Switchboard builders need a main switch for low-voltage distribution boards in factories and public buildings: a three-pole draw-out air circuit breaker with an electronic trip unit. It carries the site's whole load and must clear a short circuit even when the control supply is dead. Maintenance staff must be able to isolate it, test its controls with the main circuit apart, and take it out without touching live metal. Its closing speed must not depend on the operator's hand. Hot gas must not reach the operator. It stands indoors at −5 to 40 °C, to IEC 60947-2, with a 230 V control supply.

| Target | Limit |
|---|---|
| Rating | 2000 A, 400/690 V, 50 Hz |
| Insulation | 1000 V, impulse 8 kV |
| Short circuit | breaks 80 kA at 400 V; carries 50 kA for 1 s |
| Speed | opens within 40 ms, closes within 80 ms |
| Readiness | on the control supply within 10 s; by hand within 10 strokes |
| Hand force, any operation | 250 N |
| Control wires | room for at least 40, parting by themselves on withdrawal |
| Room | 430 wide, 510 high; 530 deep in service, 570 isolated (mm); nothing being operated |
| Mass | 90 kg |
| Front protection | IP20 |
| Floor fixing | four M10 at 265 × 175 mm |
| Busbars | 60 mm wide, pitch 95 mm, rows 112 mm apart; four M12 each, 28 mm across by 30 mm along |
| Earth | cable lug for M10 |
| Volume and cost | 2000 a year; €1,500 to make |

---

**What the ratings ask of the copper**

The 60 mm busbars suggest bar of 60.3 × 19.05 mm throughout: 1149 mm², or 1.7 A/mm² at 2000 A. Bolt holes raise that to 2.4 A/mm² in the lower bar and 3.1 A/mm² at the M12 joint.

The 50 kA withstand decides the contacts. Its first peak is about 105 kA. Through one contact spot, the current's constriction pushes the faces apart with roughly 10⁻⁷ × 105,000² × 4.5 = 5 kN. Ten parallel fingers cut that to 50 N each. Two springs press each finger with about 55 N. That margin is thin, so each finger reaches 61 mm below its pin, against 28 mm from pin to contact, and the fault current itself helps to press the tip on. That help is still to be calculated.

Open, the nearest corner of a tip stands 24 mm from its pad. The tips are silver tin oxide against welding, on silver nickel pads.

**Where the mechanism goes**

Three poles at 95 mm pitch leave little width. A mechanism beside them would add its 90 mm to a 375 mm cradle: 465 mm, against 430 allowed. It therefore stands in front of the poles, between two steel plates 84 mm apart. The trip unit fills the space to its left, and the handle and motor the space to its right.

**Closing with stored energy**

Driving the contacts directly by motor would suit the cost aim, but an 85 W motor draws only 7 J in 80 ms. A spring is charged slowly instead. It works from 420 N to 1010 N over 30 mm, so it stores (420 + 1010)/2 × 0.030 = 21 J.

Two cams compress it through a rocking lever. Past dead centre, at 300°, the spring drives the camshaft on to a latch at 315°. At 10 rpm that takes 5.3 s. The handle turns the shaft 43° on its first stroke and 45° on each later one, so seven strokes pass dead centre.

On release, a roller straightens a toggle of 42 mm links, which rests 1.5° over centre. To trip, its front anchor is let go and the toggle folds. A catch reduces the latch's force to about a tenth at a half-round trip shaft of 10 mm. That shaft runs in ball bearings, so that small releases can turn it under short-circuit load.

**Drawing it out**

Six bars enter sprung bridge contacts. Ninety-six fingers at 57 N give 5.5 kN of normal force. On a 15° ramp with greased friction, entry takes about 5.5 × tan 23.5° = 2.4 kN.

A screw pushing directly from the base, at 20 mm height, would act 150 mm below the middle of the contacts and tilt the breaker with 360 N m. Instead an M12 screw moves two racks, which turn a cross shaft and a cam on each side. The cams act at 138 mm height, which leaves 77 N m. The crank is estimated to need up to 10 N m, or some 140 N on its 70 mm arm.

The stroke is 46 mm. After 30 mm the bars stand 17.5 mm clear of the bridge fingers, while the control blades still reach 4 mm past their contacts: that is the test position. At 46 mm the controls are apart too. A shutter drops between breaker and terminals, its plates lapping by 12 mm. Putting the crank on the screw pushes back a sleeve, which trips a closed breaker first.

**Forty wires in a narrow cradle**

One row of screw terminals at 10 mm pitch would need 400 mm for forty ways, more than the cradle has between its sides. Two staggered tiers give 47 ways in 240 mm. Sprung tails wipe on blades at 5 mm pitch.

**Tripping without a supply**

Each lower bar passes through an iron-cored transformer that feeds the trip unit, and an air-cored coil that measures for it. Magnetic shunts hold the supply winding to about 0.3 A at full load. The trip actuator is held by a magnet and driven by a spring, so a short pulse is enough to fire it.

**Arc and gas**

Each pole has a chute with 14 notched steel plates. Gas leaves upward through a fibre baffle and a vented lid. Laminate liners protect the steel above. There are no separate arcing contacts: the upper part of each tip makes and breaks, and the lower part carries. This saves a contact set, but puts the arc's wear on the contacts that carry the load.

**Processes for 2000 a year**

The cost aim keeps large press tools to the cradle's side plates, whose bosses need them. Its base, top beam and top plate are laser-cut and brake-folded from 2 to 3 mm steel, which also keeps the mass down.

Tools go where pieces repeat. One die makes 192,000 bridge fingers a year, and one link serves nine places in each breaker.

The pole housing is glass-polyester compound, pressed in two halves. They part at the carriers' pivots, so the journals drop into the joint. Deep walls have 0.5° of draft. Latches and links are blanked, case-hardened and ground where they bear; the cams are case-hardened too, and the charging cams' faces are milled. The front cover and the control terminal block are injection-moulded.

Motor, auxiliary switch, displays, key switch, data socket, bearings, magnet and fasteners are bought.

**Order of assembly**

1. Build the racking drive on the base, then bolt on the side plates with their rails.
2. Weld the braids to fingers and feet on the bench. Fit bars, transformers and moving contacts in the rear housing half, and close it.
3. Add pole shaft, mechanism, motor, cheeks, releases and trip unit, then chutes, wiring and cover.
4. Lower the breaker on its rails.
5. Bolt on shutter and terminals from behind, then the top beam with the control terminals, and the top plate.

**Check against the brief**

- Rating: to be tested for temperature rise at 40 °C. The braids carry 2000/640 = 3.1 A/mm². Beside its pivot hole each finger narrows to 6.8 × 4.76 mm, which means 6.2 A/mm² over a short neck. This neck is a place to watch: its heating must be worked out.
- Insulation, 80 kA breaking and 50 kA withstand: to be tested, breaking also with the control supply dead and for hot gas at the front.
- Opening and closing times: to be tested, at −5 °C too.
- Closing on a short circuit: missed. The 21 J leave no generous reserve for closing on a fault, and contacts that stall there could burst the breaker in front of the operator. Before release, the closing spring must be made strong enough to close and latch against the first peak of an 80 kA fault, 2.2 × 80 = 176 kA. Still to be worked out are the force of that peak on the moving contacts over the last of their travel, the spring energy that overcomes it, and the higher load on cams, latches, motor and handle. The model still has the 21 J spring.
- Readiness: met with the present closing spring, 5.3 s at the motor's rated speed and seven strokes by hand; to be checked with the stronger one.
- Hand force: estimated at 80 N on the handle, more once the closing spring is strengthened, and 140 N on the crank; to be tested. Lifting off the breaker, estimated at over 30 kg, exceeds 250 N and needs a hoist.
- Control wires: met, 47 ways, of which 34 are wired and 13 are spare.
- Room: met. Width is 384 mm over the earth stud and height 459 mm. Depth is 475 mm in service with the padlock slide out, and 515 mm isolated with the reset button out. While it is being pulled, the charging handle reaches about 100 mm in front of the cover.
- Mass: estimated at 75 kg; to be weighed.
- IP20 at the front: missed. A 12.5 mm ball passes the 17.5 mm gaps between cover and side plates above the guides. It also passes between cover and top beam beside the control terminals, and between cover and front bar. All these gaps must be closed before testing.
- No live metal within reach on withdrawal: missed. The shutter covers the main contacts, but the cradle's control tails, at up to 230 V, hang bare under their block and need a guard.
- Floor holes, busbar joints and M10 earth stud: met, with 11 mm floor holes at 265 × 175 mm, and 60.3 mm bars at 95 mm pitch, rows 112 mm apart, drilled 13 mm at 28 × 30 mm.
- Cost: not costed, so €1,500 isn't shown yet. Folded sheet, shared links and fingers, and the single contact set serve it.

One more weak spot remains: the braids flex right up to their welds, so their life needs an endurance test. The tips' wear needs one too.

design.py (build123d, millimetres) builds the pieces and their assembly, and ends with product, the parts list, where each made piece names the folder of its shop programs. Its other words: bodies: what moves as one, the first standing still; joins: how the copies of a body hold; joints: a tree, each at 0 in the pose drawn; stops: copies that meet at the end of a range; loops: pins that close a linkage; couples: gears, screws, belts and cables; followers: pushed along until they touch; springs: their two ends; order: each copy with the way it comes from, and how far; show: about six seconds of the product at work; stands: false if it is held, hung or bolted down; mounted: what a wall, door or bench holds; yearly: how many are made in a year; spec: the ratings, loads, sizes and flows of such a product; drives: what moves each axis; tools: tool points with their payload; harnesses: wires and cables with their ends, holds and runs, cut to length. Part 1 of 7:

FILE: design.py
"""Draw-out air circuit breaker, three poles, 2000 A: connected, open, spring discharged.

x runs right from the middle pole, y back from the cover's face, z up from the floor.
Points of the side view are (y, z); their angles count from +y toward +z.
"""

import math
from contextlib import contextmanager

from build123d import *


def polar(radius, angle, centre=(0, 0)):
    return centre[0] + radius * math.cos(math.radians(angle)), centre[1] + radius * math.sin(math.radians(angle))


def heading(p, q):
    return math.degrees(math.atan2(q[1] - p[1], q[0] - p[0]))


def seen_from(centre, p, turned_by=0):
    return polar(math.dist(centre, p), heading(centre, p) - turned_by)


def meet(p, r, q, s, side):
    """The pin that joins an arm r about p to an arm s about q, left (1) or right (-1) of the line from p to q."""
    d = math.dist(p, q)
    return polar(r, heading(p, q) + side * math.degrees(math.acos((r * r + d * d - s * s) / (2 * r * d))), p)


# ---------------------------------------------------------------- sizes

# Sheet and bar come in inch sizes: 3.04 for 3, 19.05 for 20, and so on
T06, T08, T15, T2, T23, T3, T5, T6, T10 = 0.61, 0.76, 1.52, 1.9, 2.28, 3.04, 4.76, 6.35, 9.53
GROUND_5, GROUND_6 = 4.6, 6.2  # hardened plates, ground on both sides
DRAFT, DEEP_DRAFT, SHUT_OFF, FORGE_DRAFT = 0.5, 1, 3, 3
WALL = 2.5
TIGHT = 0.02  # dowel holes are reamed so much under
PINCH = 0.08  # moulded seats are so much smaller than their contacts
CENTRE = 1.2  # depth of centre holes
RELIEF_R = 0.5  # round groove where a ground shank meets its head
SIDES = (-1, 1)

# Cradle frame
HEIGHT, HALF_WIDTH, DEPTH = 432, 187.5, 461
SIDE_OUT = 167.5
SIDE_IN = SIDE_OUT - T3
SIDE_FRONT, SIDE_TOP, LUG_Y = 18, 424, 342
SIDE_HEEL, SIDE_BACK, SIDE_CHAMFER = (42, 47), 300, 12
BOSS_HIGH, JOG_HIGH = 6, 8.5
BOSS = ((188, 126, 30), (252, 61, 20), (290, 61, 20), (372, 135, 20), (372, 205, 20), (290, 279, 20), (252, 279, 20), (188, 214, 30))
JOG_BACK, JOG_TOP, JOG_SLOT = 85, 102, ((29, 58), (29, 84))
TOOLING_HOLES = ((172, 62), (96, 220), (56, 386))
LUG_SPANS = ((0, 66), (259, 342))
LUG_X, LUG_BOLTS, LUG_HOLES = 179, (52, 272), (23, 300, 326)
LIFT_WINDOW = (158, 254, 346, 392)
SIDE_SLOTS, SIDE_SLOT_Z = (39, 75, 145, 230), 160.5
BASE_BOLT, NOSE_BOLT, EARTH_BOLT = (254, 19), (54, 35), (130, 17)
BEAM_SCREWS = ((103, 411), (121, 411))
ROOF_SCREWS = ((170, 413), (274, 413))
SUPPORT_SCREW = (333, 167)
BASE_FRONT, BASE_BACK, BASE_LIP = 30, 338, 45
NOSE_FLANGE = SIDE_IN + JOG_HIGH - 0.3  # set back, so that the two rear flanges seat the side plate
BASE_FLANGES = ((SIDE_IN, 38, (108, 170)), (SIDE_IN, 38, (245, BASE_BACK)), (NOSE_FLANGE, 46, (43.5, 80)))  # x, height and span
BASE_SLOTS, RAIL_GATE, POINTER_WINDOW = [(s * 180, 25) for s in SIDES], (147, 160, 22), (-58, -36, 12.5, 33)
FLOOR_HOLES = [(s * 132.5, y) for s in SIDES for y in (113, 288)]  # floor fixing 265 x 175
BEAM_Y, BEAM_BACK, BEAM_LOW, BEAM_SKIRT = 80, 128, 383, 402
ROOF_FRONT, ROOF_BACK, ROOF_LOW = 131, 290, 405
ROOF_RIVETS = [(s * 153, y) for s in SIDES for y in (142, 279)]
LINER_SCREWS = [(s * 139, y) for s in SIDES for y in (93, 111)]
SHIELD_SCREWS = [(s * 151, 414) for s in SIDES]
SHIELD, SHIELD_SPAN, BEAM_LINER, LINER_HALF = 3, (329, 358), 5, 159
CRADLE_LABEL = (-150, 404)
EARTH_X, EARTH_WIDE, EARTH_ROOT, EARTH_CROWN_Y, EARTH_SET = -123, 29, 154, 214, 1.5  # free, it stands so many degrees higher, and presses with 90 N
EARTH_STUDS = [(EARTH_X + s * 7.5, 143) for s in SIDES]

# Front bar and crank
BAR_HALF, BAR_HIGH, BAR_STEP, BAR_RECESS = 148, 43, 5, 8
BAR_SCREWS, BAR_SLOT, BAR_EAR = ((-136.5, 26.5), (139, 33), (139, 14)), 3, (158, 12, 16)
BAR_SEAT, BAR_WALL, BAR_FACE_HALF, BAR_FACE_TOP = 22, 3, 124, 38
BAR_RECESSES, BAR_FIELD, BAR_POCKET = ((-120, -78), (23, 73)), (-75, -18), ((100, 16.5), (100, 22.5))
BAR_RIBS = (-68, -20, 83, 116)
POINTER, STOWAGE = (-44, 20), (-100, 18)
POINTER_SWING, POINTER_ARM, POINTER_BALL_Y = 40, 10, 74
CRANK_PINS, CRANK_PULL, CRANK_GRIP = (59, 129), 230, 14.2
CRANK_BAR, SHANK_LONG, SOCKET_DEEP, SQUARE, FORK_DEEP = 14.287, 87, 12, 8, 12.1
PADLOCK_X, PADLOCK_TRAVEL = 48.5, 14

# Guides and rails
GUIDE_WIDE, GUIDE_FRONT, GUIDE_BACK = 9.525, 14, 296
GUIDE_X = SIDE_IN - GUIDE_WIDE
RUNNER_Z, GUIDE_GAP, GROOVE = 162, 32, 4
GUIDE_SCREW_Z, GUIDE_HIGH = (131, 190), (28.575, 20.637)
GUIDE_SCREWS = [(y, z) for y in SIDE_SLOTS for z in GUIDE_SCREW_Z]
GROOVE_WIDE, SUNK, GUIDE_RELIEF = 5.1, 0.5, 24
RUNNER_X = SIDE_IN - GUIDE_WIDE / 2
RUNNER_STOP_Y = 110
RAIL_OUT, GRIP_FRONT, GRIP_OUT, GRIP_SPAN = 154.5, 10, 177, (35, 114)
RAIL_EDGE = ((GUIDE_FRONT, 122, 2), (22, 122, 2), (22, 52, 3), (54, 52, 3), (54, 124, 6), (294, 124, 4), (294, 218, 4), (80, 218, 6), (44, 150, 6), (GUIDE_FRONT, 150, 2))
RAIL_STUDS, STUD_HEAD = (146, 283), (13, 1.5)  # the breaker's weight falls between them
STUD_STEPS = ((10, 0), (12, RUNNER_X + T5 / 2 + 0.15 - RAIL_OUT), (18, SIDE_IN - 0.3 - RAIL_OUT))
GRIP_SCREWS = ((38, 64), (38, 100))
CARRY_PINS, CARRY_HEAD, CARRY_PLAY = ((120, 209), (255, 209)), 18, 0.8
STROKE, TEST_STROKE = 46, 30
RUNNER_TRAVEL, DRAW = 154, 120  # of the runner in its guides, and of the rail on the runner

# Racking drive
SCREW_Z, SCREW_PITCH = 20, 1.75
CROSS_SHAFT, CAM_PIVOT, DRIVE_PIN = (228, 28), (168, 108), (174, 138)
ROUND_BAR = 19.05
SECTOR_X, SECTOR_MODULE, SECTOR_TEETH = 146.1, 2.5, 40
PINION_X, PINION_WIDE, PINION_LONG, PINION_MODULE, PINION_TEETH = 32, 12.7, 25.8, 2, 18
PINION_R = PINION_MODULE * PINION_TEETH / 2
PINION_PIN, BACKLASH, SECTOR_FLATS = 19, 0.2, 16
FORK_ANGLE = heading(CAM_PIVOT, DRIVE_PIN)
DRIVE_R, LOBE, LOBE_R, STUD_BAR = 6, (33.5, -18.6), 12, 17.462
LOBE_TEST, LOBE_OUT = [heading(CAM_PIVOT, meet(CAM_PIVOT, math.hypot(*LOBE), (DRIVE_PIN[0] - out, DRIVE_PIN[1]), LOBE_R + DRIVE_R, -1)) for out in (TEST_STROKE, STROKE)]
LOBE_IN = FORK_ANGLE + heading((0, 0), LOBE)
CAM_SWING = LOBE_OUT - LOBE_IN
TEST_SHARE = (LOBE_TEST - LOBE_IN) / CAM_SWING
NUT_TRAVEL = math.radians(CAM_SWING) * PINION_R
FRONT_LUG_Y, NUT_LONG, NUT_WIDE, NUT_HIGH = 88, 19.05, 31.75, 26
NUT_Y = FRONT_LUG_Y + T10 + NUT_TRAVEL
REAR_LUG_Y = NUT_Y + NUT_LONG
SHAFT_LUG_X = PINION_X + PINION_LONG + 0.2
SCREW_LUG_TOP, TIE_BAR_Z = 34.5, (32.6, 43.5)
TIE_BAR_SCREWS = [(0, y + T10 / 2) for y in (FRONT_LUG_Y, REAR_LUG_Y)]
SLIDE_Z = T3 + 0.1
SCREW_FRONT, SCREW_END, SQUARE_LONG = 12, REAR_LUG_Y + 24, 14
SCREW_SHOULDER = REAR_LUG_Y + T10 + 0.55  # end play for the thickest plate of the lug
RACK_ENDS, RACK_LINE, RACK_GAPS = (165, 264), CROSS_SHAFT[1] - PINION_R, [CROSS_SHAFT[0] + k * math.pi * PINION_MODULE for k in range(-2, 6)]

# Racking interlock: the crank pushes the sleeve back, and the rocker lifts the breaker's trip rod
SLEEVE_BACK, SLEEVE_TRAVEL = 67.5, 7.8
ROCKER, ROCKER_SWING, ROCKER_BAR, ROCKER_FLATS = (91, 42), 30, 7.938, 6
ROCKER_NOSE, ROCKER_END, ROCKER_LUG_X = polar(18, -8.5), -6.5, -62
ROD_X, ROD_Y, ROD_LOW, ROD_LIFT, ROD_HELD = -84, 107.5, 44.15, 8.4, 7.6
ROD_BAR, ROD_TRAVEL, ROD_SPRING = 5.5, ROD_LIFT + 0.3, 20
ROD_GUIDES, ROD_GUIDE_SCREWS, ROD_GUIDE_END, ROD_GUIDE_TIE = (98, 182), ((102.5, -11), (113.5, -11)), -104, 12.5
GUIDE_FIXINGS = [(y, level + z) for level in ROD_GUIDES for y, z in ROD_GUIDE_SCREWS]
ROD_STOPS = (ROD_GUIDES[0] - ROD_TRAVEL - 0.7, ROD_GUIDES[0] + T2, ROD_GUIDES[1] - ROD_SPRING - 0.7)
ROCKER_CLIP = ROD_X - T3 - 0.9
RETURN_SPAN, LUG_EYE, PADLOCK_EYE = 26, (-5, -10), (69, 32)
NOSE_EYE = (ROCKER[0] + ROCKER_NOSE[0], ROCKER[1] + ROCKER_NOSE[1])
NOSE_POST = polar(RETURN_SPAN, -90, NOSE_EYE)

# Main current path
AMPS, POLE_PITCH = 2000, 95
POLES = (-POLE_PITCH, 0, POLE_PITCH)
ROWS = LOW_ROW, HIGH_ROW = 114, 226
WAYS = [(x, z) for z in ROWS for x in POLES]
BAR_W, BAR_T = 60.325, 19.05
BAR_TIP, TERMINAL_FRONT, BAR_LEAD = 316, 332, polar(3.5, 30)
UPPER_FRONT, LOWER_FRONT, PAD_T = 241, 222, 3
UPPER_BOLT_Y, LOWER_BOLT_Y, BAR_BOLT_X, SHELF = 257, 230, 20, 10
FOOT_W, FOOT_DEEP, FOOT_HIGH, FOOT_LEG, FOOT_LEDGE, FOOT_SLOPE, FOOT_SCREW_X = 63, 35, 48.5, 10, 5, 45, 11
FOOT_TOP = LOW_ROW + BAR_T / 2
FOOT_CORNERS = (11, 4)  # the lower ones keep the live foot off the bosses of the earthed tie screws
FOOT_TOE = (LOWER_FRONT - FOOT_DEEP, FOOT_TOP - FOOT_HIGH + FOOT_LEDGE)
BRAIDS, BRAID_MM2, BRAID_LAYER, BRAID_EDGE = 4, 16, 3, 3.5  # four round braids to a finger, 640 mm2 a pole; those of the next finger lie one layer further in
BRAID_LONG, BRAID_SHORTER = 106, 6  # the outermost, and less for each layer; open or closed, each is 10 or more longer than its ends lie apart
BRAID_LAND = 2 * BRAID_EDGE + (2 * BRAIDS - 1) * BRAID_LAYER
TERMINAL_HOLES = [(s * 14, DEPTH - back) for s in SIDES for back in (15, 45)]  # busbar joint, four M12
SUPPORT_FRONT = LUG_Y + T3
SUPPORT_BACK, CELLS_HALF, CELLS_MIDDLE = 357, 139, (LOW_ROW + HIGH_ROW) / 2
SUPPORT_EDGE = ((HALF_WIDTH, 34, 3), (HALF_WIDTH, 74, 2), (171, 93, 2), (171, 235, 2), (HALF_WIDTH, 254, 2), (HALF_WIDTH, 312, 3))
BARRIER_DEEP, BARRIER_HIGH, SUPPORT_RIB_PITCH = 40, 240, 113
BRACKET_X, BRACKET_BOLT, BRACKET_SCREW = 20, 27, 19
STRIP, STRIP_POCKET, STRIPS = (54, 13), 5.2, [(x, z + v * (BAR_T / 2 + BRACKET_SCREW)) for x, z in WAYS for v in SIDES]
BRACKET_SCREWS = [(x + s * BRACKET_X, z) for x, z in STRIPS for s in SIDES]
BRIDGE_Y, BRIDGE_FINGERS, BRIDGE_PITCH, CAGE_SCREW_Y = 323.5, 8, 6.6, 338.5
LEAF_NEST, LEAF_SET = 0.79, 8  # two leaves lie in each other; free, they are bent so many degrees further, and press each end of a finger with 57 N

# Shutter
SHUTTER_Y, LAMINATE, SHUTTER_BUSH = 301, 2, 4.3
SHUTTER_GUIDES = [(s * POLE_PITCH / 2, z) for s in SIDES for z in (80, 260)]
SHUTTER_PIVOT, SHUTTER_LEVER_X = (263, 306), 146
SHUTTER_ARM, SHUTTER_SWING = 40, 50  # shut, the plates lap by 12
SHUTTER_PIN = polar(14, -35)
SHUTTER_LIFT = 2 * polar(SHUTTER_ARM, SHUTTER_SWING / 2)[1]
SHUTTER_EAR = SHUTTER_PIVOT[1] + SHUTTER_LIFT / 2 + 4
SHUTTER_SPRING_X, SHUTTER_ANCHOR, SHUTTER_HALF, SHUTTER_LOW, SHUTTER_TOPS = 157, 222, 162, 68, (296, 318)

# Control terminals
WAY_PITCH = 10
UPPER_WAYS = [WAY_PITCH * (k - 11) for k in range(23)]
LOWER_WAYS = [WAY_PITCH * (k - 11.5) for k in range(24)]
UPPER_TIER, LOWER_TIER = (72, 417), (62, 402)
CONTACT_PLATE, TAIL_W, BLADE_W = (8.6, 10.5), 1.8, 2.8
TAIL_ARM, TAIL_BITE, TAIL_SET = 11, 0.5, 10  # a free tail is bent so many degrees lower: it gives 2.3 on its blade, with 2 to 3.5 N
TIERS = {"Lower control contact": (LOWER_WAYS, LOWER_TIER), "Upper control contact": (UPPER_WAYS, UPPER_TIER)}
BLOCK_HALF, BLOCK_BACK, BLOCK_TOP = 137, 78.5, 428
TIER_HALF, TIER_SPANS, CELL_WIDE, CELL_DEEP, SOCKET_FRONT = 121, ((388, 409.5), (400, BLOCK_TOP)), 7.6, 6, 66
BLOCK_SCREWS = [(s * 129.5, 414) for s in SIDES]
PLUG_PINS = [(s * 129.5, 398) for s in SIDES]
PLUG_FRONT, PLUG_LOW, PLUG_HALF, PLUG_POST_BACK, PLUG_POST_TOP, PLUG_LIP = 53, 369, 122, 65.5, 403.5, 388
PLUG_BACK, BLADE_Z, BLADE_LEAD, BLADE_LONG, BLADE_TAB = 123, 376, 2, 47, 15
PLUG_SCREWS = [(s * 128, 110) for s in SIDES]
PLUG_BRACKET_SCREWS = [(s * POLE_PITCH / 2, 344) for s in SIDES]
PLUG_FOOT_SCREW, PLUG_EARTH, RING_LUG = (70, 138), (-68, 333), 0.8
HOOD_HALF, HOOD_FRONT, HOOD_BACK, HOOD_LOW, HOOD_TOP, HOOD_WALL = 132, 47, 104, 407, 459, 2
HOOD_INSIDE = ((HOOD_FRONT, HOOD_LOW - 1), (48, 440), (53, 441.5), (53.5, HOOD_TOP - HOOD_WALL), (81.5, HOOD_TOP - HOOD_WALL), (85, SIDE_TOP), (HOOD_BACK, SIDE_TOP))
HOOD_SCREWS = [(s * 104, 96) for s in SIDES]

# Breaker housing
CASE_HALF, CASE_LOW, CASE_TOP = 141, 62, 352
CASE_FRONT, CASE_SPLIT, CASE_BACK = 150, 214, 278
CHAMBER_HALF, CHAMBER_FRONT, CHAMBER_BACK, CHAMBER_LOW, CHAMBER_STEP = 41, 162, 268, 72, 150
TIE_X, TIE_Z = (54, 132), (72, 262)
TIES = [(s * x, z) for s in SIDES for x in TIE_X for z in TIE_Z]
CHEEK_OUT = CASE_HALF + T3
CHEEK_LOW, CHEEK_TOP = 54, SHUTTER_PIVOT[1] + SHUTTER_PIN[1] - 2.5
CHEEK_TONGUE = (SHUTTER_PIVOT[0] + seen_from((0, 0), SHUTTER_PIN, SHUTTER_SWING)[0] - 3 + TEST_STROKE, 276)  # it meets the shutter lever's pin just past the test position
CHEEK_FOOT, SHOULDER = (180, CASE_BACK - 10), (137, 152, 322)
FRONT_PANELS, REAR_PANEL, TOP_PANELS = ((90, 122), (128, 160)), (158, 204), ((282, 308), (314, 339))
LINK_SLOT, LINK_SLOT_Z, CRANK_RECESS, LUG_RECESS = (2.1, 7.9), (180, 219), (201, 227), (173, 199)
ROD_RECESS, HOOK_RECESS = (207, 216.5), (203, 221.5)
GAS_HOOD, GAS_SILL = (181, 219.5, 228), (190.5, 152, 158)  # reach, underside and top
TONGUES, TONGUE_HIGH, LAP, LAP_HIGH = ((84, 134), (158, 250), (274, 346)), 3, 2.3, 7
CT_Y, CT_WALL_Y, BACK_COVER = 246, 240, 2
CT_LEGS, CT_BUILD, CT_STACK, CT_COIL, CT_MIDDLE, CT_WOUND = (36, 16.65), (4.5, 3.5), 13, 56, 19, 3.1
CT_SHUNT, CT_NOTCH, CT_EAR, CT_EAR_TOP = (66, 21, 3), 3.5, 4.5, CT_LEGS[1] + CT_BUILD[1] / 2 + CT_WOUND
CT_FLOOR, CT_WALL, CT_MOUTH, CT_FORMER, CT_LAYERS = 1.5, 1.3, 12, 4, 1
CT_RIM = CASE_BACK - CT_Y - CT_FLOOR
LEAD_Y, LEAD_Z, LEAD_GROOVE = 273.5, 81.2, 4.5
LEAD_BUNDLE, CLIP_REACH, CLIP_TAB, CLIP_EYE = 4.2, 10, 2.4, 1.1
LEAD_CLIPS = [(POLES[0], y, CASE_LOW + abs(y - CASE_SPLIT) * math.tan(math.radians(DRAFT))) for y in (CASE_FRONT + 10, CT_Y - 12)]
CHUTE_SCREW_X, CHUTE_SCREW_Y, CHUTE_BACK, INSERT_HOLE = 22, (156, 274), CASE_BACK + 2, 9  # four M5 in inserts hold each chute
CHUTE_SEATS = [x + s * CHUTE_SCREW_X for x in POLES for s in SIDES]
CHUTE_LOW, CHUTE_RIM, CHUTE_TOP = 272, 3, 372
ARC_PLATES = [172 + 6 * k for k in range(14)]
ARC_PLATE_Z, ARC_NOTCH, BAFFLE_Z, BAFFLE_T, BAFFLE_SLOTS = 278, 26, CASE_TOP + CHUTE_RIM, 1.5, (8.5, 25.5)
CHUTE_LID_Z, CHUTE_VENTS = BAFFLE_Z + BAFFLE_T, [(s * 16.5, 173 + 14 * k) for s in SIDES for k in range(7)]
BAFFLE_SLOT, CHUTE_VENT = (13, 96), (28, 10)  # 3600 mm2 are free through the baffle and 3900 through the lid

# Moving contacts and pole shaft
CARRIER_PIVOT, CARRIER_SWING, CARRIER_HALF, CARRIER_FRONT, JOURNAL = (CASE_SPLIT, 146), 20, 36, -16, 14
CARRIER_ARM, CARRIER_ARM_ANGLE, CARRIER_GAP, CARRIER_BACK = 60, 116, 27.8, 25
CARRIER_RIM, CARRIER_VANE, CARRIER_VISOR, CARRIER_RIB = 82, 39.9, -20, 4.5
CARRIER_LUG = polar(CARRIER_ARM, CARRIER_ARM_ANGLE)
FINGER_PIVOT, FINGER_TIP = (13.5, 52), (24, 80)  # on the carrier; more of the finger lies under the pivot than over it, so a fault current presses the tip on
FINGER_GRIP, LUG_GRIP, TOGGLE_GRIP = 72.2, 36.2, 15
FINGER_BACK, POCKET_FLOOR = 6, -12
FINGER_ROOT, ROOT_LEAN = (4, 17), -70  # the braids are welded on the edge that runs down from here
FINGER_HORNS = ((15, 106, 2), (9, 106, 2)), ((20, 97, 6), (20, 140, 2.5), (14, 140, 2.5))
FINGER_PITCH = 5
FINGER_X = [FINGER_PITCH * k for k in range(-5, 6) if k]
FINGER_SPRINGS = [(x, z) for k, x in enumerate(FINGER_X) for z in ((57, 75), (63, 69))[k % 2]]  # two press each finger on its pad with 55 N
POLE_SHAFT, CRANK, LINK, LINK_R, PIN = (128, 235), 30, 42, 8, 8
LINK_X, CRANK_X, BEARING_X, BEARING_SCREW = 2.6, 7.6, 69, 13.5
SIDE_LINKS = (-LINK_X - T5, LINK_X)
BEARING_SCREWS = [(s * BEARING_X, POLE_SHAFT[1] + v * BEARING_SCREW) for s in SIDES for v in SIDES]
LUG_OPEN = polar(CARRIER_ARM, CARRIER_ARM_ANGLE + CARRIER_SWING, CARRIER_PIVOT)
ROD_OPEN = meet(POLE_SHAFT, CRANK, LUG_OPEN, LINK, -1)
ROD_CLOSED = meet(POLE_SHAFT, CRANK, polar(CARRIER_ARM, CARRIER_ARM_ANGLE, CARRIER_PIVOT), LINK, -1)
POLE_SWING = heading(POLE_SHAFT, ROD_CLOSED) - heading(POLE_SHAFT, ROD_OPEN)
ROD_CLIPS = (-103.2, -39.6, -36.8, 102.5)
BUFFER, BUFFER_GRIP, BUFFER_CRANK_X = 24, 57, 26
BUFFER_WIDE = 2 * BUFFER_CRANK_X - T5 - 0.6
BUFFER_ANGLE = math.degrees(math.acos((CASE_FRONT - BUFFER / 2 - POLE_SHAFT[0]) / CRANK))
BUFFER_PIN = polar(CRANK, BUFFER_ANGLE, POLE_SHAFT)
OPENING_X, OPENING_POST, OPENING_HOOK = 54, (62, 203), 5.5

# Mechanism; its pivots, cams and latches are greased for life
FRAME_IN, DECK_Z = 42, 290
FRAME_OUT = FRAME_IN + T3
FRAME_FRONT, FRAME_LOW, FRAME_STEP, FRAME_TOE, FRAME_GATE = 8, 57.5, (56, 73), 62, (196, 220)
AXLE, CAMSHAFT = (38, 198), (66, 128)
TRIP_SHAFT, CLOSE_SHAFT, RELEASE_D, RELEASE_BITE, NOSE_PLAY = (86, 256), (100, 272), 11, 20, 0.6
LATCH_ARM, OVER_CENTRE, LATCH_SWING, LATCH_OVERTRAVEL, LATCH_RIM = 32, 1.5, 27.7, 2, 60
CATCH_PIVOT, CATCH_ARM, CATCH_LEAN, TOOTH_R, TOOTH_BITE = (32, 268), 19, 20, 3, 2
TOOTH, TOOTH_SET = [meet(CATCH_PIVOT, CATCH_ARM, AXLE, LATCH_RIM + TOOTH_R - bite, 1) for bite in (0, TOOTH_BITE)]
CATCH_SWING = heading(CATCH_PIVOT, TOOTH) - heading(CATCH_PIVOT, TOOTH_SET)
CATCH_EYE, CATCH_ANCHOR = [(y, DECK_Z + T3 / 2) for y in (27, 60)]
ANCHOR_SET = meet(AXLE, LATCH_ARM, ROD_CLOSED, 2 * polar(LINK, OVER_CENTRE)[0], 1)
ANCHOR = polar(LATCH_ARM, heading(AXLE, ANCHOR_SET) + LATCH_SWING, AXLE)
KNEE = meet(ANCHOR, LINK, ROD_OPEN, LINK, -1)
TOGGLE_CLOSED = heading(ANCHOR_SET, ROD_CLOSED) + OVER_CENTRE
KNEE_BEND = heading(KNEE, ROD_OPEN) - heading(ANCHOR, KNEE)
TOGGLE_RANGE = [-2 * OVER_CENTRE - KNEE_BEND, 2 * math.degrees(math.acos(math.dist(ANCHOR_SET, ROD_OPEN) / 2 / LINK)) - KNEE_BEND]
KNEE_STOP = polar(LINK_R + 6, TOGGLE_CLOSED + 90, polar(28, TOGGLE_CLOSED, ANCHOR_SET))
PILLARS, SLEEVE, KNEE_TENON, STOP_BUSH, STOP_OUT = ((30, 84), (136, 110)), (15.875, 12.2), 9.95, 21, FRAME_OUT + 4
LEVER_X, LEVER_SWING, ROLLER_R, ROLLER_WIDE = 20.5, 28, 8, 5.2
TAIL, TAIL_ANGLE = 60, -84
DRIVE_ROLLER, SPRING_PIN, FLAG_PEG = polar(37, 4.2, AXLE), polar(66, -5.5, AXLE), polar(20, -30)
SPRING_Y, SEAT_Z, SEAT_T, HEAD_T = 98.5, 77, 15.875, 8
SEAT_SCREWS = tuple((SPRING_Y + s * 12, SEAT_Z - SEAT_T / 2) for s in SIDES)
CLOSING_SPRING = SPRING_PIN[1] - ROLLER_R - HEAD_T - SEAT_Z
SPRING_TRAVEL = SPRING_PIN[1] - AXLE[1] - seen_from(AXLE, SPRING_PIN, LEVER_SWING)[1]
CAM_X, DEAD_CENTRE, CHARGED = 26, 300, 315
CAM_OUT = CAM_X + GROUND_6
STOP_ARM_OUT = CAM_OUT + GROUND_5
CAMSHAFT_ENDS, CAMSHAFT_BAR, CAMSHAFT_JOURNAL, CAM_FLATS, RATCHET_FLATS, FLATS_PLAY = (-57, 89), 22.225, 14.94, 15, 12.5, 0.12
STOP_ARM = 34
STOP_ANGLE = heading(CAMSHAFT, AXLE) - math.degrees(math.acos(STOP_ARM / math.dist(CAMSHAFT, AXLE)))
CLOSE_LATCH_X, CLOSE_LATCH_SWING = 32.9, 4.5
AXLE_CLIPS = (31.6, 37.8)
LATCH_EYE, LATCH_PEG = polar(18, 194, AXLE), (20.5, 236)
CLOSE_LATCH_EYE = polar(45, 39.5, AXLE)
SMALL_SPAN, HOOK = 20, 2  # between the posts of the small springs, and round each
CLOSE_LATCH_POST = polar(RETURN_SPAN, -52, CLOSE_LATCH_EYE)
RELEASE_PIN_X, RELEASE_LEVER, RELEASE_CLIPS = -37, 12, (-FRAME_OUT - 1.1, FRAME_OUT + 0.1)
TRIP_D, TRIP_BEARING, TRIP_FLANGE, TRIP_RINGS = 10, (15, 4), (16.5, 0.8), (11.2, 11.6)  # flanged ball bearing F61700; its shields count with the outer ring
TRIP_CLIPS = [x + s * TRIP_FLANGE[1] for s, x in zip(SIDES, RELEASE_CLIPS)]
RELEASE_POSTS = ((TRIP_SHAFT[0] - SMALL_SPAN, TRIP_SHAFT[1] - RELEASE_LEVER), (CLOSE_SHAFT[0] + RELEASE_LEVER, CLOSE_SHAFT[1] - SMALL_SPAN))
FLAG_R, FLAG_PIN, FLAG_LINK_X = 33.5, polar(34, -95, AXLE), -38.8
DECK_SCREWS = [(s * 55, y) for s in SIDES for y in (116, 132)]
DECK_HALF, DECK_FRONT, CHEEK_SCREWS = 137, 56, [(s * 130, 136) for s in SIDES]

# Charging handle
HANDLE_X, HANDLE_OUT, HANDLE_SWING, HUB_R = 52, 74.5, 50, 50
HANDLE_LONG, HANDLE_FRONT, HANDLE_BACK = 164, -63, -46
HANDLE_SCREWS, HANDLE_SEAT = [polar(38, a) for a in (130, 205, 330)], 60
HANDLE_POST, HANDLE_ANCHOR, HANDLE_STOP = polar(20, 65, CAMSHAFT), (136, 148), (36, 290)
HANDLE_SPRING_X = (FRAME_OUT + HANDLE_X) / 2
RATCHET_X, RATCHET_R, RATCHET_ROOT, RATCHET_PITCH = (-53.4, 57), 24, 20.5, 15
RATCHET_CLIPS = (RATCHET_X[0] - 1.35, RATCHET_X[1] + GROUND_6 + 0.05)
PAWL_X, PAWL_ANGLES, PAWL_LIFTS, LOST_MOTION = (-53.05, 56.85), (63, 60), (2.55, 5.5), 7  # holding pawl, driving pawl
PAWL_PIVOT, PAWL_HORN, PAWL_BACK, PAWL_POST_BACK = 32, 41, 36, 8

# Releases, motor and auxiliary switch
COIL_REACH, COIL_STROKE, COIL_HIGH = 16, 6, 39
COIL_Z = DECK_Z + T3
TRIP_COILS = (-36, -77, -118)  # shunt trip, undervoltage, trip actuator
TRIP_BAR_SEAT, TRIP_BAR_TAB, TRIP_BAR_SCREWS = 3.5, 5.9, (-110, -60, -23)
TRIP_BAR_SPANS = ((-121.5, -50), (-34.5, -16))
COILS = [(26, CLOSE_SHAFT[0] - COIL_REACH)] + [(x, TRIP_SHAFT[0] - COIL_REACH) for x in TRIP_COILS]
YOKE_HALF, YOKE_SCREW, CORE_HIGH, CORE_FLANGE = 13, 21.5, 15, (12.7, 0.7)
SPRING_POCKET, CORE_POCKET, ARMATURE_POCKET = 7.5, 10, 8
YOKE_SCREWS = [(x + YOKE_SCREW, y) for x, y in COILS]
PLUNGER, ARMATURE, ARMATURE_NECK, MAGNET, WINDING, BOBBIN_FLANGE = 4, 11, 10, 3, (23, 13.6), 1.5
PLUNGER_SEAT, CROSS_PIN, ARMATURE_PIN = PLUNGER + 0.03, 2, 13  # a spring pin ties each armature, and the reset collar, to its plunger
ARMATURE_LONG = COIL_HIGH - CORE_HIGH - COIL_STROKE
PULLED_PIN_Z, HELD_PIN_Z = COIL_Z + CORE_HIGH + COIL_STROKE + ARMATURE_PIN, COIL_Z + COIL_HIGH - CORE_HIGH - ARMATURE_PIN
SHIM, COLLAR_Z, COLLAR_HIGH = 0.1, 278, 5
COLLAR_PIN_Z = COLLAR_Z + COLLAR_HIGH / 2
GROMMETS = ((-122, 113), (70, 73))
ECONOMISER, ECONOMISER_POSTS, STANDOFF = (-14, 122), [(s * 53, v * 18) for s in SIDES for v in SIDES], 12
ECONOMISER_SCREWS = [(ECONOMISER[0] + x, ECONOMISER[1] + y) for x, y in ECONOMISER_POSTS]
MOTOR_AXIS, MOTOR_BARREL, AUX_SOCKET = (114, 54), 46, (84, 105, 21)
MOTOR_SCREWS = ((115, 95), (115, 165), (133, 165))
AUX_PLUNGER, AUX_CRANK_ANGLE, AUX_TRAVEL = (120, 107), 135, 4
AUX_SCREWS = ((108, 72), (108, 138))

# Front cover
NOSE_HALF, NOSE_LOW, NOSE_TOP, NOSE_DEEP = 147, 66, 328, 50
BAND_HALF, BAND_LOW, COVER_TOP, COVER_LOW, COVER_BACK = 157.5, 280, 366.5, 53.5, 104
COVER_SCREWS = [(s * x, z) for x, z in ((143.5, 336), (132, 60)) for s in SIDES]
COVER_SEAT, BOSS_WAIST, COVER_EAR, SKIRT_HALF = NOSE_DEEP + 4, 79, COVER_BACK - 3, 123
COVER_RIBS, COVER_RIB_BACK = (110, 160, 285), 7
BUTTON_X, BUTTON_Z, BUTTON_W, BUTTON_H = 26, 240.5, 28, 27
PUSH_Z, OPEN_TRAVEL, CLOSE_TRAVEL = 244, 4, 10.5
BUTTON_BACK, ROD_SEAT, GUIDE_MOUTH, GUIDE_TENON, GUIDE_FLOOR = 14, 8, 9, 17, 34
BUTTON_CLIP = GUIDE_FLOOR + 3
HANDLE_SLOT, HANDLE_POCKET, NAME_FIELD = (50, 77, 71, 316), 22, (-43, 43, 84, 98)
UNIT_REBATE, UNIT_NOTCH, UNIT_CATCH = (-139, -52, 72, 314.5), (-52.5, 110), (-56, 184)
LABEL = 0.2
COVER_LABELS = {"Rating label": (113.5, 0, 135), "Warning label": (-103, NOSE_DEEP, 340.5), "Diagram label": (63.5, NOSE_DEEP, 340.5)}

# Ready-to-close pawl
READY_X, READY_RIM, READY_TOOTH, TRIP_PIN_ANGLE, TRIP_PIN_TIP = BUTTON_X - (T6 + T3) / 2 - 0.1, 12.7, 7.2, 10, 10.5
READY_PIVOT, READY_EYE, READY_SPRING_X = polar(15.5, 32, CLOSE_SHAFT), polar(10.8, 70, CLOSE_SHAFT), 34.3
READY_POST, PADDLE_CLIPS = polar(SMALL_SPAN, -48, READY_EYE), (READY_X - T3 / 2 - 1.6, BUTTON_X + T6 / 2 + 0.1)

# Trip unit
UNIT_WINDOW = (-136.5, -56.5, 77, 314)
UNIT_BOX, UNIT_SEAM = (-139, -54, 74, 317), (293.5, 294.5)
UNIT_FACE, UNIT_BACK, DISPLAY_BOARD_Y, BOARD_GAP, BOARD = 3, 50, 12, 11, 1.6
MAIN_BOARD_Y = DISPLAY_BOARD_Y + BOARD + BOARD_GAP
DISPLAYS = ((-107, 246.5), (-107, 203))
KEYS = [(-124 + 13.75 * k, 111) for k in range(5)]
LAMPS = [(-73, z - 8 * k) for z in (259, 217) for k in range(4)] + [(-125 + 12 * k, 262) for k in range(4)] + [(-125 + 18 * k, 219) for k in range(3)] + [(-128 + 9 * k, 178) for k in range(8)]
BOARD_LINK, BOARD_LOW, BOARD_TOP = (-96.5, 127), 103, 296
KEY_LOCK, DATA_SOCKET, RESET, PROBE_HOLES = (-123, 92), (-94, 92), (-99, 307), ((-67, 89), (-67, 97))
SOCKET_SCREWS = [(DATA_SOCKET[0] + s * 12.5, DATA_SOCKET[1]) for s in SIDES]
RESET_COLLAR, RESET_END, RESET_TRAVEL, RESET_OVERTRAVEL = 20.5, 30, 7.8, 1.5
RESET_CLIP = UNIT_BACK - WALL - 0.7 - RESET_OVERTRAVEL  # the armature seats on its core before the clip meets the lid
RESET_PIVOT, RESET_NOSE, RESET_SWING, RESET_LUG_X = (96, 274), 4, 13.5, RESET[0] - T3 / 2 - 0.1
RESET_PIN = (COILS[3][1], COLLAR_Z - 2.1)
LID_WINDOW, LID_SEAT = (-127, -66, 134, 216), MAIN_BOARD_Y + BOARD + 2
BOARD_SCREWS = [(x, z) for x in (-128, -65) for z in (126, 285)]
UNIT_BRACKETS, UNIT_BRACKET_X, UNIT_BRACKET_Y = (94, 226), (-115, -75), (60, 71)
UNIT_SCREWS = [(y, z) for y in UNIT_BRACKET_Y for z in UNIT_BRACKETS]
UNIT_FEET = [(x, z) for x in UNIT_BRACKET_X for z in UNIT_BRACKETS]

# Coil springs: outside, wire, active coils, free length
PRESSING = {"finger": (4.8, 0.9, 12, 22), "closing": (38, 5, 9, 120), "button": (7.5, 0.6, 8, 26), "plunger": (7, 0.5, 12, 32), "tripping": (7, 0.8, 14, 33), "actuator": (7, 0.8, 14, 39), "reset": (7.5, 0.5, 6, 19)}
PULLING = {"opening": (14, 2, 22, 66), "small": (5, 0.5, 21, 19), "latch": (6, 0.8, 22, 27), "handle": (6, 0.9, 50, 56), "shutter": (6, 0.7, 58, 50), "return": (6, 0.7, 20, 22)}

# Standard parts: pitch, (head across, head high), (across flats, head high, nut high), (bore, outside, thickness), (shank, body), (outside, thickness)
COARSE = {3: 0.5, 4: 0.7, 5: 0.8, 6: 1, 8: 1.25, 12: 1.75}
PAN = {3: (5.6, 2.4), 4: (8, 3.1), 5: (9.5, 3.7), 2.9: (5.5, 2.4), 4.2: (8, 3.5), 4.8: (9.1, 4)}
HEX = {4: (7, 2.8, 3.2), 6: (10, 4, 5.2), 8: (13, 5.3, 6.8), 10: (16, 6.4, 8.4)}
WASHER = {4: (4.3, 9, 0.8), 5: (5.3, 10, 1), 6: (6.4, 12, 1.6), 8: (8.4, 16, 1.6), 10: (10.5, 20, 2)}
SPRING_WASHER = {3: (3.1, 6.2, 0.8), 4: (4.1, 7.6, 0.9), 5: (5.1, 9.2, 1.2), 8: (8.1, 14.8, 2), 10: (10.2, 18.1, 2.2)}
CLINCH = {4: (5.4, 7.9), 5: (6.4, 8.7)}
CLIP = {4: (9, 0.7), 6: (12, 0.7), 8: (16, 1), 9: (18.5, 1.1), 12: (23, 1.3)}
NECK_END, NECKED_PINS = 1.4, (8, 10, 12, 16)
CONICAL_WASHER, LARGE_WASHER, SQUARE_NUT = (14, 6.4, 1.5), (15, 5.3, 1.2), (5.5, 1.8)


# ---------------------------------------------------------------- sketches and features


def outline(*corners):
    """A polygon; a third number rounds that corner."""
    with BuildSketch() as flat:
        Polygon(*[c[:2] for c in corners], align=None)
        for radius in sorted({c[2] for c in corners if c[2:] and c[2]}):
            fillet([v for v in flat.vertices() if any(c[2:] == (radius,) and math.dist(c[:2], (v.X, v.Y)) < 1e-5 for c in corners)], radius)
    return flat.sketch


def both_sides(*corners):
    """An outline from its right half."""
    return outline(*corners, *[(-c[0], *c[1:]) for c in reversed(corners)])


def rect(u0, u1, v0, v1, radius=0):
    return outline((u0, v0, radius), (u1, v0, radius), (u1, v1, radius), (u0, v1, radius))


def rects(wide, high, *centres, radius=0):
    with BuildSketch() as flat:
        with Locations(*centres or [(0, 0)]):
            RectangleRounded(wide, high, radius) if radius else Rectangle(wide, high)
    return flat.sketch


def discs(across, *centres):
    with BuildSketch() as flat:
        with Locations(*centres or [(0, 0)]):
            Circle(across / 2)
    return flat.sketch


def flatted(across, flats):
    """A circle with two flats, which carries torque."""
    with BuildSketch() as flat:
        Circle(across / 2)
        Rectangle(across + 1, flats, mode=Mode.INTERSECT)
    return flat.sketch


def lever(*eyes):
    """The outline that runs anticlockwise round circles (u, v, radius); a negative radius is a hollow."""
    pairs = list(zip(eyes, eyes[1:] + eyes[:1]))
    normals = [heading(a, b) - 90 + math.degrees(math.asin((a[2] - b[2]) / math.dist(a[:2], b[:2]))) for a, b in pairs]
    with BuildSketch() as flat:
        with BuildLine():
            for k, (a, b) in enumerate(pairs):
                arrive, leave = normals[k - 1], normals[k]
                half = ((leave - arrive) % 360 - 360 * (a[2] < 0)) / 2
                ThreePointArc(polar(a[2], arrive, a), polar(a[2], arrive + half, a), polar(a[2], leave, a))
                Line(polar(a[2], leave, a), polar(b[2], leave, b))
        make_face()
    return flat.sketch


def slot(wide, p, q):
    return lever((*p, wide / 2), (*q, wide / 2))


def arc_band(inner, outer, start, end):
    with BuildSketch() as flat:
        Circle(outer)
        Circle(inner, mode=Mode.SUBTRACT)
        Polygon((0, 0), polar(3 * outer, start), polar(3 * outer, end), align=None, mode=Mode.INTERSECT)
    return flat.sketch


def folded(thick, *points, radius=None):
    """The section of bent sheet: the points follow one face, and the metal lies to their left."""
    radius = radius or thick
    ways = [heading(p, q) for p, q in zip(points, points[1:])]
    near, far = [], []
    for p, a, b in zip(points, ways[:1] + ways, ways + ways[-1:]):
        bend = (b - a + 180) % 360 - 180
        radii = (0, 0) if abs(bend) < 1e-6 else (radius + thick, radius) if bend > 0 else (radius, radius + thick)
        near.append((*p, radii[0]))
        far.append((*polar(thick / math.cos(math.radians(bend / 2)), a + bend / 2 + 90, p), radii[1]))
    return outline(*near, *far[::-1])


def gear(module, count, angles, *rest):
    """Involute teeth of 20 degrees at these angles; a sector is closed through the points of rest."""
    pitch = module * count / 2
    base, root, tip = polar(pitch, 20)[0], pitch - 1.25 * module, pitch + module

    def half(radius):
        roll = [math.tan(a) - a for a in (math.radians(20), math.acos(min(base / radius, 1)))]
        return math.degrees((math.pi * module / 2 - BACKLASH) / (2 * pitch) + roll[0] - roll[1])

    foot = base if base > root + 0.3 else root
    radii = [foot + (tip - foot) * f for f in (0, 0.2, 0.5, 1)]
    with BuildSketch() as flat:
        with BuildLine():
            for a in angles:
                for s in SIDES:
                    Spline(*[polar(r, a + s * half(r)) for r in radii])
                    if foot > root:
                        Line(polar(root, a + s * half(root)), polar(base, a + s * half(base)))
                CenterArc((0, 0), tip, a - half(tip), 2 * half(tip))
            for a in angles[:-1] if rest else angles:
                CenterArc((0, 0), root, a + half(root), 360 / count - 2 * half(root))
            if rest:
                Polyline(polar(root, angles[-1] + half(root)), *rest, polar(root, angles[0] - half(root)))
        make_face()
    return flat.sketch


def pad(axis, start, end, *sketches, draft=0, mode=Mode.ADD):
    """Extrudes sketches along an axis. They are drawn in (y, z) for X, (x, z) for Y and (x, y) for Z, and draft narrows them toward the end."""
    plane = {"X": Plane.YZ.offset(start), "Y": Plane.XZ.offset(-start), "Z": Plane.XY.offset(start)}[axis]
    way = Vector(*[(end - start) * (a == axis) for a in "XYZ"])
    faces = [plane * face for sketch in sketches for face in sketch.faces()]
    extrude([f if f.normal_at().dot(way) > 0 else -f for f in faces], amount=way.length, taper=draft, mode=mode)


def cut(axis, start, end, *sketches, draft=0):
    pad(axis, start, end, *sketches, draft=draft, mode=Mode.SUBTRACT)


def hollow(axis, start, end, *sketches, draft=DRAFT, radius=0.75):
    """Cores a moulding out, and rounds the edge of its floor."""
    cut(axis, start, end, *sketches, draft=draft)
    fillet(edges(Select.LAST).filter_by_position(getattr(Axis, axis), end - 0.01, end + 0.01), radius)


def core_of(size):
    return round(size - COARSE[size] + 0.001, 1)


def blind_threads(axis, start, end, size, *centres):
    """Tapped holes, drilled two pitches deeper at the core size."""
    cut(axis, start, end + math.copysign(2 * COARSE[size], end - start), discs(core_of(size), *centres))
    cut(axis, start, end, discs(size, *centres))


def spun(*corners, mode=Mode.ADD):
    """Revolves an outline (radius, z) about Z."""
    revolve(Plane.XZ * outline(*corners).face(), Axis.Z, mode=mode)


def turned(start, *steps, lead=0.4):
    """A shaft along Z from steps (diameter, z of its end), with chamfered ends."""
    corners, z = [], start
    for across, end in steps:
        corners += [(across / 2, z), (across / 2, end)]
        z = end
    (r0, z0), (r1, z1) = corners[0], corners[-1]
    spun((0, z0), (r0 - lead, z0), (r0, z0 + lead), *corners[1:-1], (r1, z1 - lead), (r1 - lead, z1), (0, z1))


def centre_holes(*ends):
    for z in ends:
        spun((0, z - CENTRE), (CENTRE, z), (0, z + CENTRE), mode=Mode.SUBTRACT)


def grooves(size, *starts):
    """Grooves for E-clips DIN 6799 in a shaft along Z."""
    for z in starts:
        spun((size / 2, z - 0.025), (size, z - 0.025), (size, z + CLIP[size][1] + 0.025), (size / 2, z + CLIP[size][1] + 0.025), mode=Mode.SUBTRACT)


def flats(across, start, end):
    """Two flats on a shaft along Z."""
    cut("Z", start, end, rects(30, 6, (0, across / 2 + 3), (0, -across / 2 - 3)))


def plate(thick, shapes, *holes):
    """A flat piece on z = 0."""
    with BuildPart() as piece:
        pad("Z", 0, thick, *shapes)
        if holes:
            cut("Z", 0, thick, *holes)
    return piece.part


def ring(outside, bore, long):
    return plate(long, [discs(outside)], discs(bore))


def coil_spring(kind, long):
    outside, wire, _, _ = {**PRESSING, **PULLING}[kind]
    return ring(outside, outside - 2 * wire, long)


def other_hand(part):
    with BuildPart() as piece:
        add(part)
        mirror(about=Plane.YZ, mode=Mode.REPLACE)
    return piece.part


# ---------------------------------------------------------------- cradle frame


def pressed_face(x, grow, radii):
    """All that lies inboard of one face of the side plate, with the boss and the jog pressed out at 45 degrees."""
    boss, jog = outline(*BOSS), rect(-30, JOG_BACK, -40, JOG_TOP, 15)
    forms = [(Face(top.face().outer_wire().offset_2d(high + grow)), high) for top, high in ((boss, BOSS_HIGH), (jog, JOG_HIGH))]
    with BuildPart() as form:
        pad("X", x - 20, x, rect(-60, 400, -70, 450))
        for foot, high in forms:
            pad("X", x, x + high, foot, draft=45)
        level = [e for e in form.edges() if e.bounding_box().size.X < 1e-3 and e.length < 400]
        fillet([e for e in level if e.center().X > x + 1], radii[0])
        fillet([e for e in form.edges() if e.bounding_box().size.X < 1e-3 and e.length < 400 and abs(e.center().X - x) < 1e-3], radii[1])
    return form.part


def side_faces():
    return pressed_face(SIDE_OUT, 0, (4 + T3, 4)), pressed_face(SIDE_IN, -T3 * math.tan(math.pi / 8), (4, 4 + T3))


def side_edge():
    root, ((_, low), (high, top)), (heel_y, heel_z) = LUG_Y - T3, LUG_SPANS, SIDE_HEEL
    back = (root, 0), (root, low + 4), (LUG_Y, low + 8), (LUG_Y, high - 8), (root, high - 4), (root, top), (SIDE_BACK + 18, top, 3), (SIDE_BACK, top - 10, 3)
    head = (SIDE_BACK, SIDE_TOP - SIDE_CHAMFER, 3), (SIDE_BACK - SIDE_CHAMFER, SIDE_TOP, 3), (SIDE_FRONT + SIDE_CHAMFER, SIDE_TOP, 4), (SIDE_FRONT, SIDE_TOP - SIDE_CHAMFER, 4)
    return outline((heel_y, 0), *back, *head, (SIDE_FRONT, heel_z), (heel_y, heel_z, 2))


def side_openings():
    windows = rect(*LIFT_WINDOW, 3), rects(15, 44, *[(y, SIDE_SLOT_Z) for y in SIDE_SLOTS], radius=3), slot(10, *JOG_SLOT)
    screws = discs(5.5, GUIDE_SCREWS[0], SUPPORT_SCREW, *BEAM_SCREWS), discs(4.5, *ROOF_SCREWS), discs(9, BASE_BOLT, NOSE_BOLT), discs(11, EARTH_BOLT)
    return *windows, *screws, discs(4, *TOOLING_HOLES), discs(12.1, CAM_PIVOT), discs(8.5, SHUTTER_PIVOT), discs(16, CROSS_SHAFT)


def make_right_side_plate():
    outer, inner = side_faces()
    with BuildPart() as side:
        add(outer)
        add(inner, mode=Mode.SUBTRACT)
        pad("X", SIDE_IN - 1, HALF_WIDTH, side_edge(), mode=Mode.INTERSECT)
        for span in LUG_SPANS:
            pad("Z", *span, folded(T3, (SIDE_OUT, LUG_Y - T3 - 1), (SIDE_OUT, LUG_Y), (HALF_WIDTH, LUG_Y)))
        cut("Y", LUG_Y, LUG_Y + T3, discs(9, *[(LUG_X, z) for z in LUG_BOLTS + LUG_HOLES]))
        cut("X", SIDE_IN, SIDE_OUT + JOG_HIGH, *side_openings(), discs(5, *GUIDE_SCREWS[1:]))
    return side.part


def make_left_side_plate():
    return other_hand(make_right_side_plate())

def make_base():
    edge, wide, (inner, outer, sill) = SIDE_IN - 3 * T3, SIDE_IN + JOG_HIGH, RAIL_GATE
    with BuildPart() as base:
        pad("Z", 0, T3, rect(-edge, edge, BASE_FRONT + 8, BASE_BACK))
        pad("X", -HALF_WIDTH, HALF_WIDTH, folded(T3, (BASE_FRONT, BASE_LIP), (BASE_FRONT, 0), (BASE_FRONT + 10, 0)))
        for x, high, span in BASE_FLANGES:
            pad("Y", *span, folded(T3, (-x, high), (-x, 0), (x, 0), (x, high)))
        front = ("Y", BASE_FRONT, BASE_FRONT + T3)
        cut(*front, both_sides((inner, BASE_LIP - 4, 2), (inner, sill, 2), (outer, sill, 2), (outer, BASE_LIP + 1)))
        cut(*front, rects(6, 30, *BASE_SLOTS, radius=2), discs(5, *BAR_SCREWS), discs(20, (0, SCREW_Z)), discs(16, STOWAGE), rect(*POINTER_WINDOW, 2), rects(T5 + 0.5, 40, (PADLOCK_X, SCREW_Z + 12.8)))
        cut("X", -wide, wide, discs(9, BASE_BOLT, NOSE_BOLT), discs(11, EARTH_BOLT))
        cut("Z", 0, T3, discs(6, *EARTH_STUDS), discs(11, *FLOOR_HOLES))  # bolts to the cubicle floor with M10
        cut("Z", 0, T3, rects(14.2, T10 + 0.2, *[(0, y + T10 / 2) for y in (FRONT_LUG_Y, REAR_LUG_Y)]))  # seats of the lead screw's lugs
    return base.part


def make_earth_spring():  # 80 mm2; its three tongues wipe under the left cheek's foot from before the disconnected position
    foot, peak = 2 * T3, CHEEK_LOW + 1.5
    with BuildPart() as leaf:
        pad("X", EARTH_X - EARTH_WIDE / 2, EARTH_X + EARTH_WIDE / 2, folded(T3, polar(20, -30, (EARTH_CROWN_Y, peak)), (EARTH_CROWN_Y, peak), (EARTH_ROOT, foot), (EARTH_STUDS[0][1] - 9, foot), radius=4))
        cut("Z", T3, foot, discs(6.6, *EARTH_STUDS))
        for s in SIDES:
            cut("X", EARTH_X + s * 4.5, EARTH_X + s * 5.7, Pos(EARTH_ROOT, foot) * Rot(Z=heading((EARTH_ROOT, foot), (EARTH_CROWN_Y, peak))) * rect(15, 100, -30, 10))
    return leaf.part


def make_top_beam():
    edge = SIDE_IN - 3 * T23
    with BuildPart() as beam:
        pad("X", -edge, edge, folded(T23, (BEAM_BACK, SIDE_TOP), (BEAM_Y, SIDE_TOP), (BEAM_Y, BEAM_LOW)))
        pad("Y", BEAM_Y, BEAM_Y + T23, rect(-SIDE_IN + 1, SIDE_IN - 1, BEAM_LOW, SIDE_TOP - 2 * T23 - 1))
        pad("Y", BEAM_Y + 8, BEAM_BACK, folded(T23, (SIDE_IN, BEAM_SKIRT), (SIDE_IN, SIDE_TOP), (-SIDE_IN, SIDE_TOP), (-SIDE_IN, BEAM_SKIRT)))
        cut("X", -SIDE_IN, SIDE_IN, discs(CLINCH[5][0], *BEAM_SCREWS))
        cut("Y", BEAM_Y, BEAM_Y + T23, discs(CLINCH[5][0], *BLOCK_SCREWS))
        cut("Z", SIDE_TOP - T23, SIDE_TOP, discs(CLINCH[4][0], *HOOD_SCREWS), discs(4.5, *LINER_SCREWS))
    return beam.part


def make_beam_liner():  # keeps arc gas off the beam
    return plate(BEAM_LINER, [rect(-150, 150, BEAM_Y + 6, BEAM_BACK, 2)], discs(4.5, *LINER_SCREWS), discs(9, *HOOD_SCREWS))


def make_top_plate():
    edge = SIDE_IN - 2.5 * T2
    with BuildPart() as roof:
        pad("X", -edge, edge, folded(T2, (ROOF_BACK, ROOF_LOW), (ROOF_BACK, HEIGHT), (ROOF_FRONT, HEIGHT), (ROOF_FRONT, HEIGHT - 11)))
        pad("Y", ROOF_FRONT + 2.5 * T2, ROOF_BACK - 2.5 * T2, folded(T2, (SIDE_IN, ROOF_LOW), (SIDE_IN, HEIGHT), (-SIDE_IN, HEIGHT), (-SIDE_IN, ROOF_LOW)))
        cut("X", -SIDE_IN, SIDE_IN, discs(CLINCH[4][0], *ROOF_SCREWS))
        cut("Y", ROOF_BACK - T2, ROOF_BACK, discs(CLINCH[4][0], *SHIELD_SCREWS))
        cut("Z", HEIGHT - T2, HEIGHT, discs(3.1, *ROOF_RIVETS))
    return roof.part


def make_top_liner():  # keeps arc gas off the top plate
    return plate(LAMINATE, [rect(-LINER_HALF, LINER_HALF, ROOF_FRONT + 5, ROOF_BACK - 5, 2)], discs(3.1, *ROOF_RIVETS))


def make_arc_shield():
    (low, high), arm = SHIELD_SPAN, LINER_HALF - 16
    return plate(SHIELD, [both_sides((LINER_HALF, low, 2), (LINER_HALF, SIDE_TOP, 2), (arm, SIDE_TOP, 2), (arm, high, 2))], discs(4.5, *SHIELD_SCREWS))


def bar_fixings(across):
    """Two round holes locate the bar's right end; the slot at the left takes up its shrinkage."""
    (x, z), *right = BAR_SCREWS
    return slot(across, *[(x + s * BAR_SLOT / 2, z) for s in SIDES]), discs(across, *right)
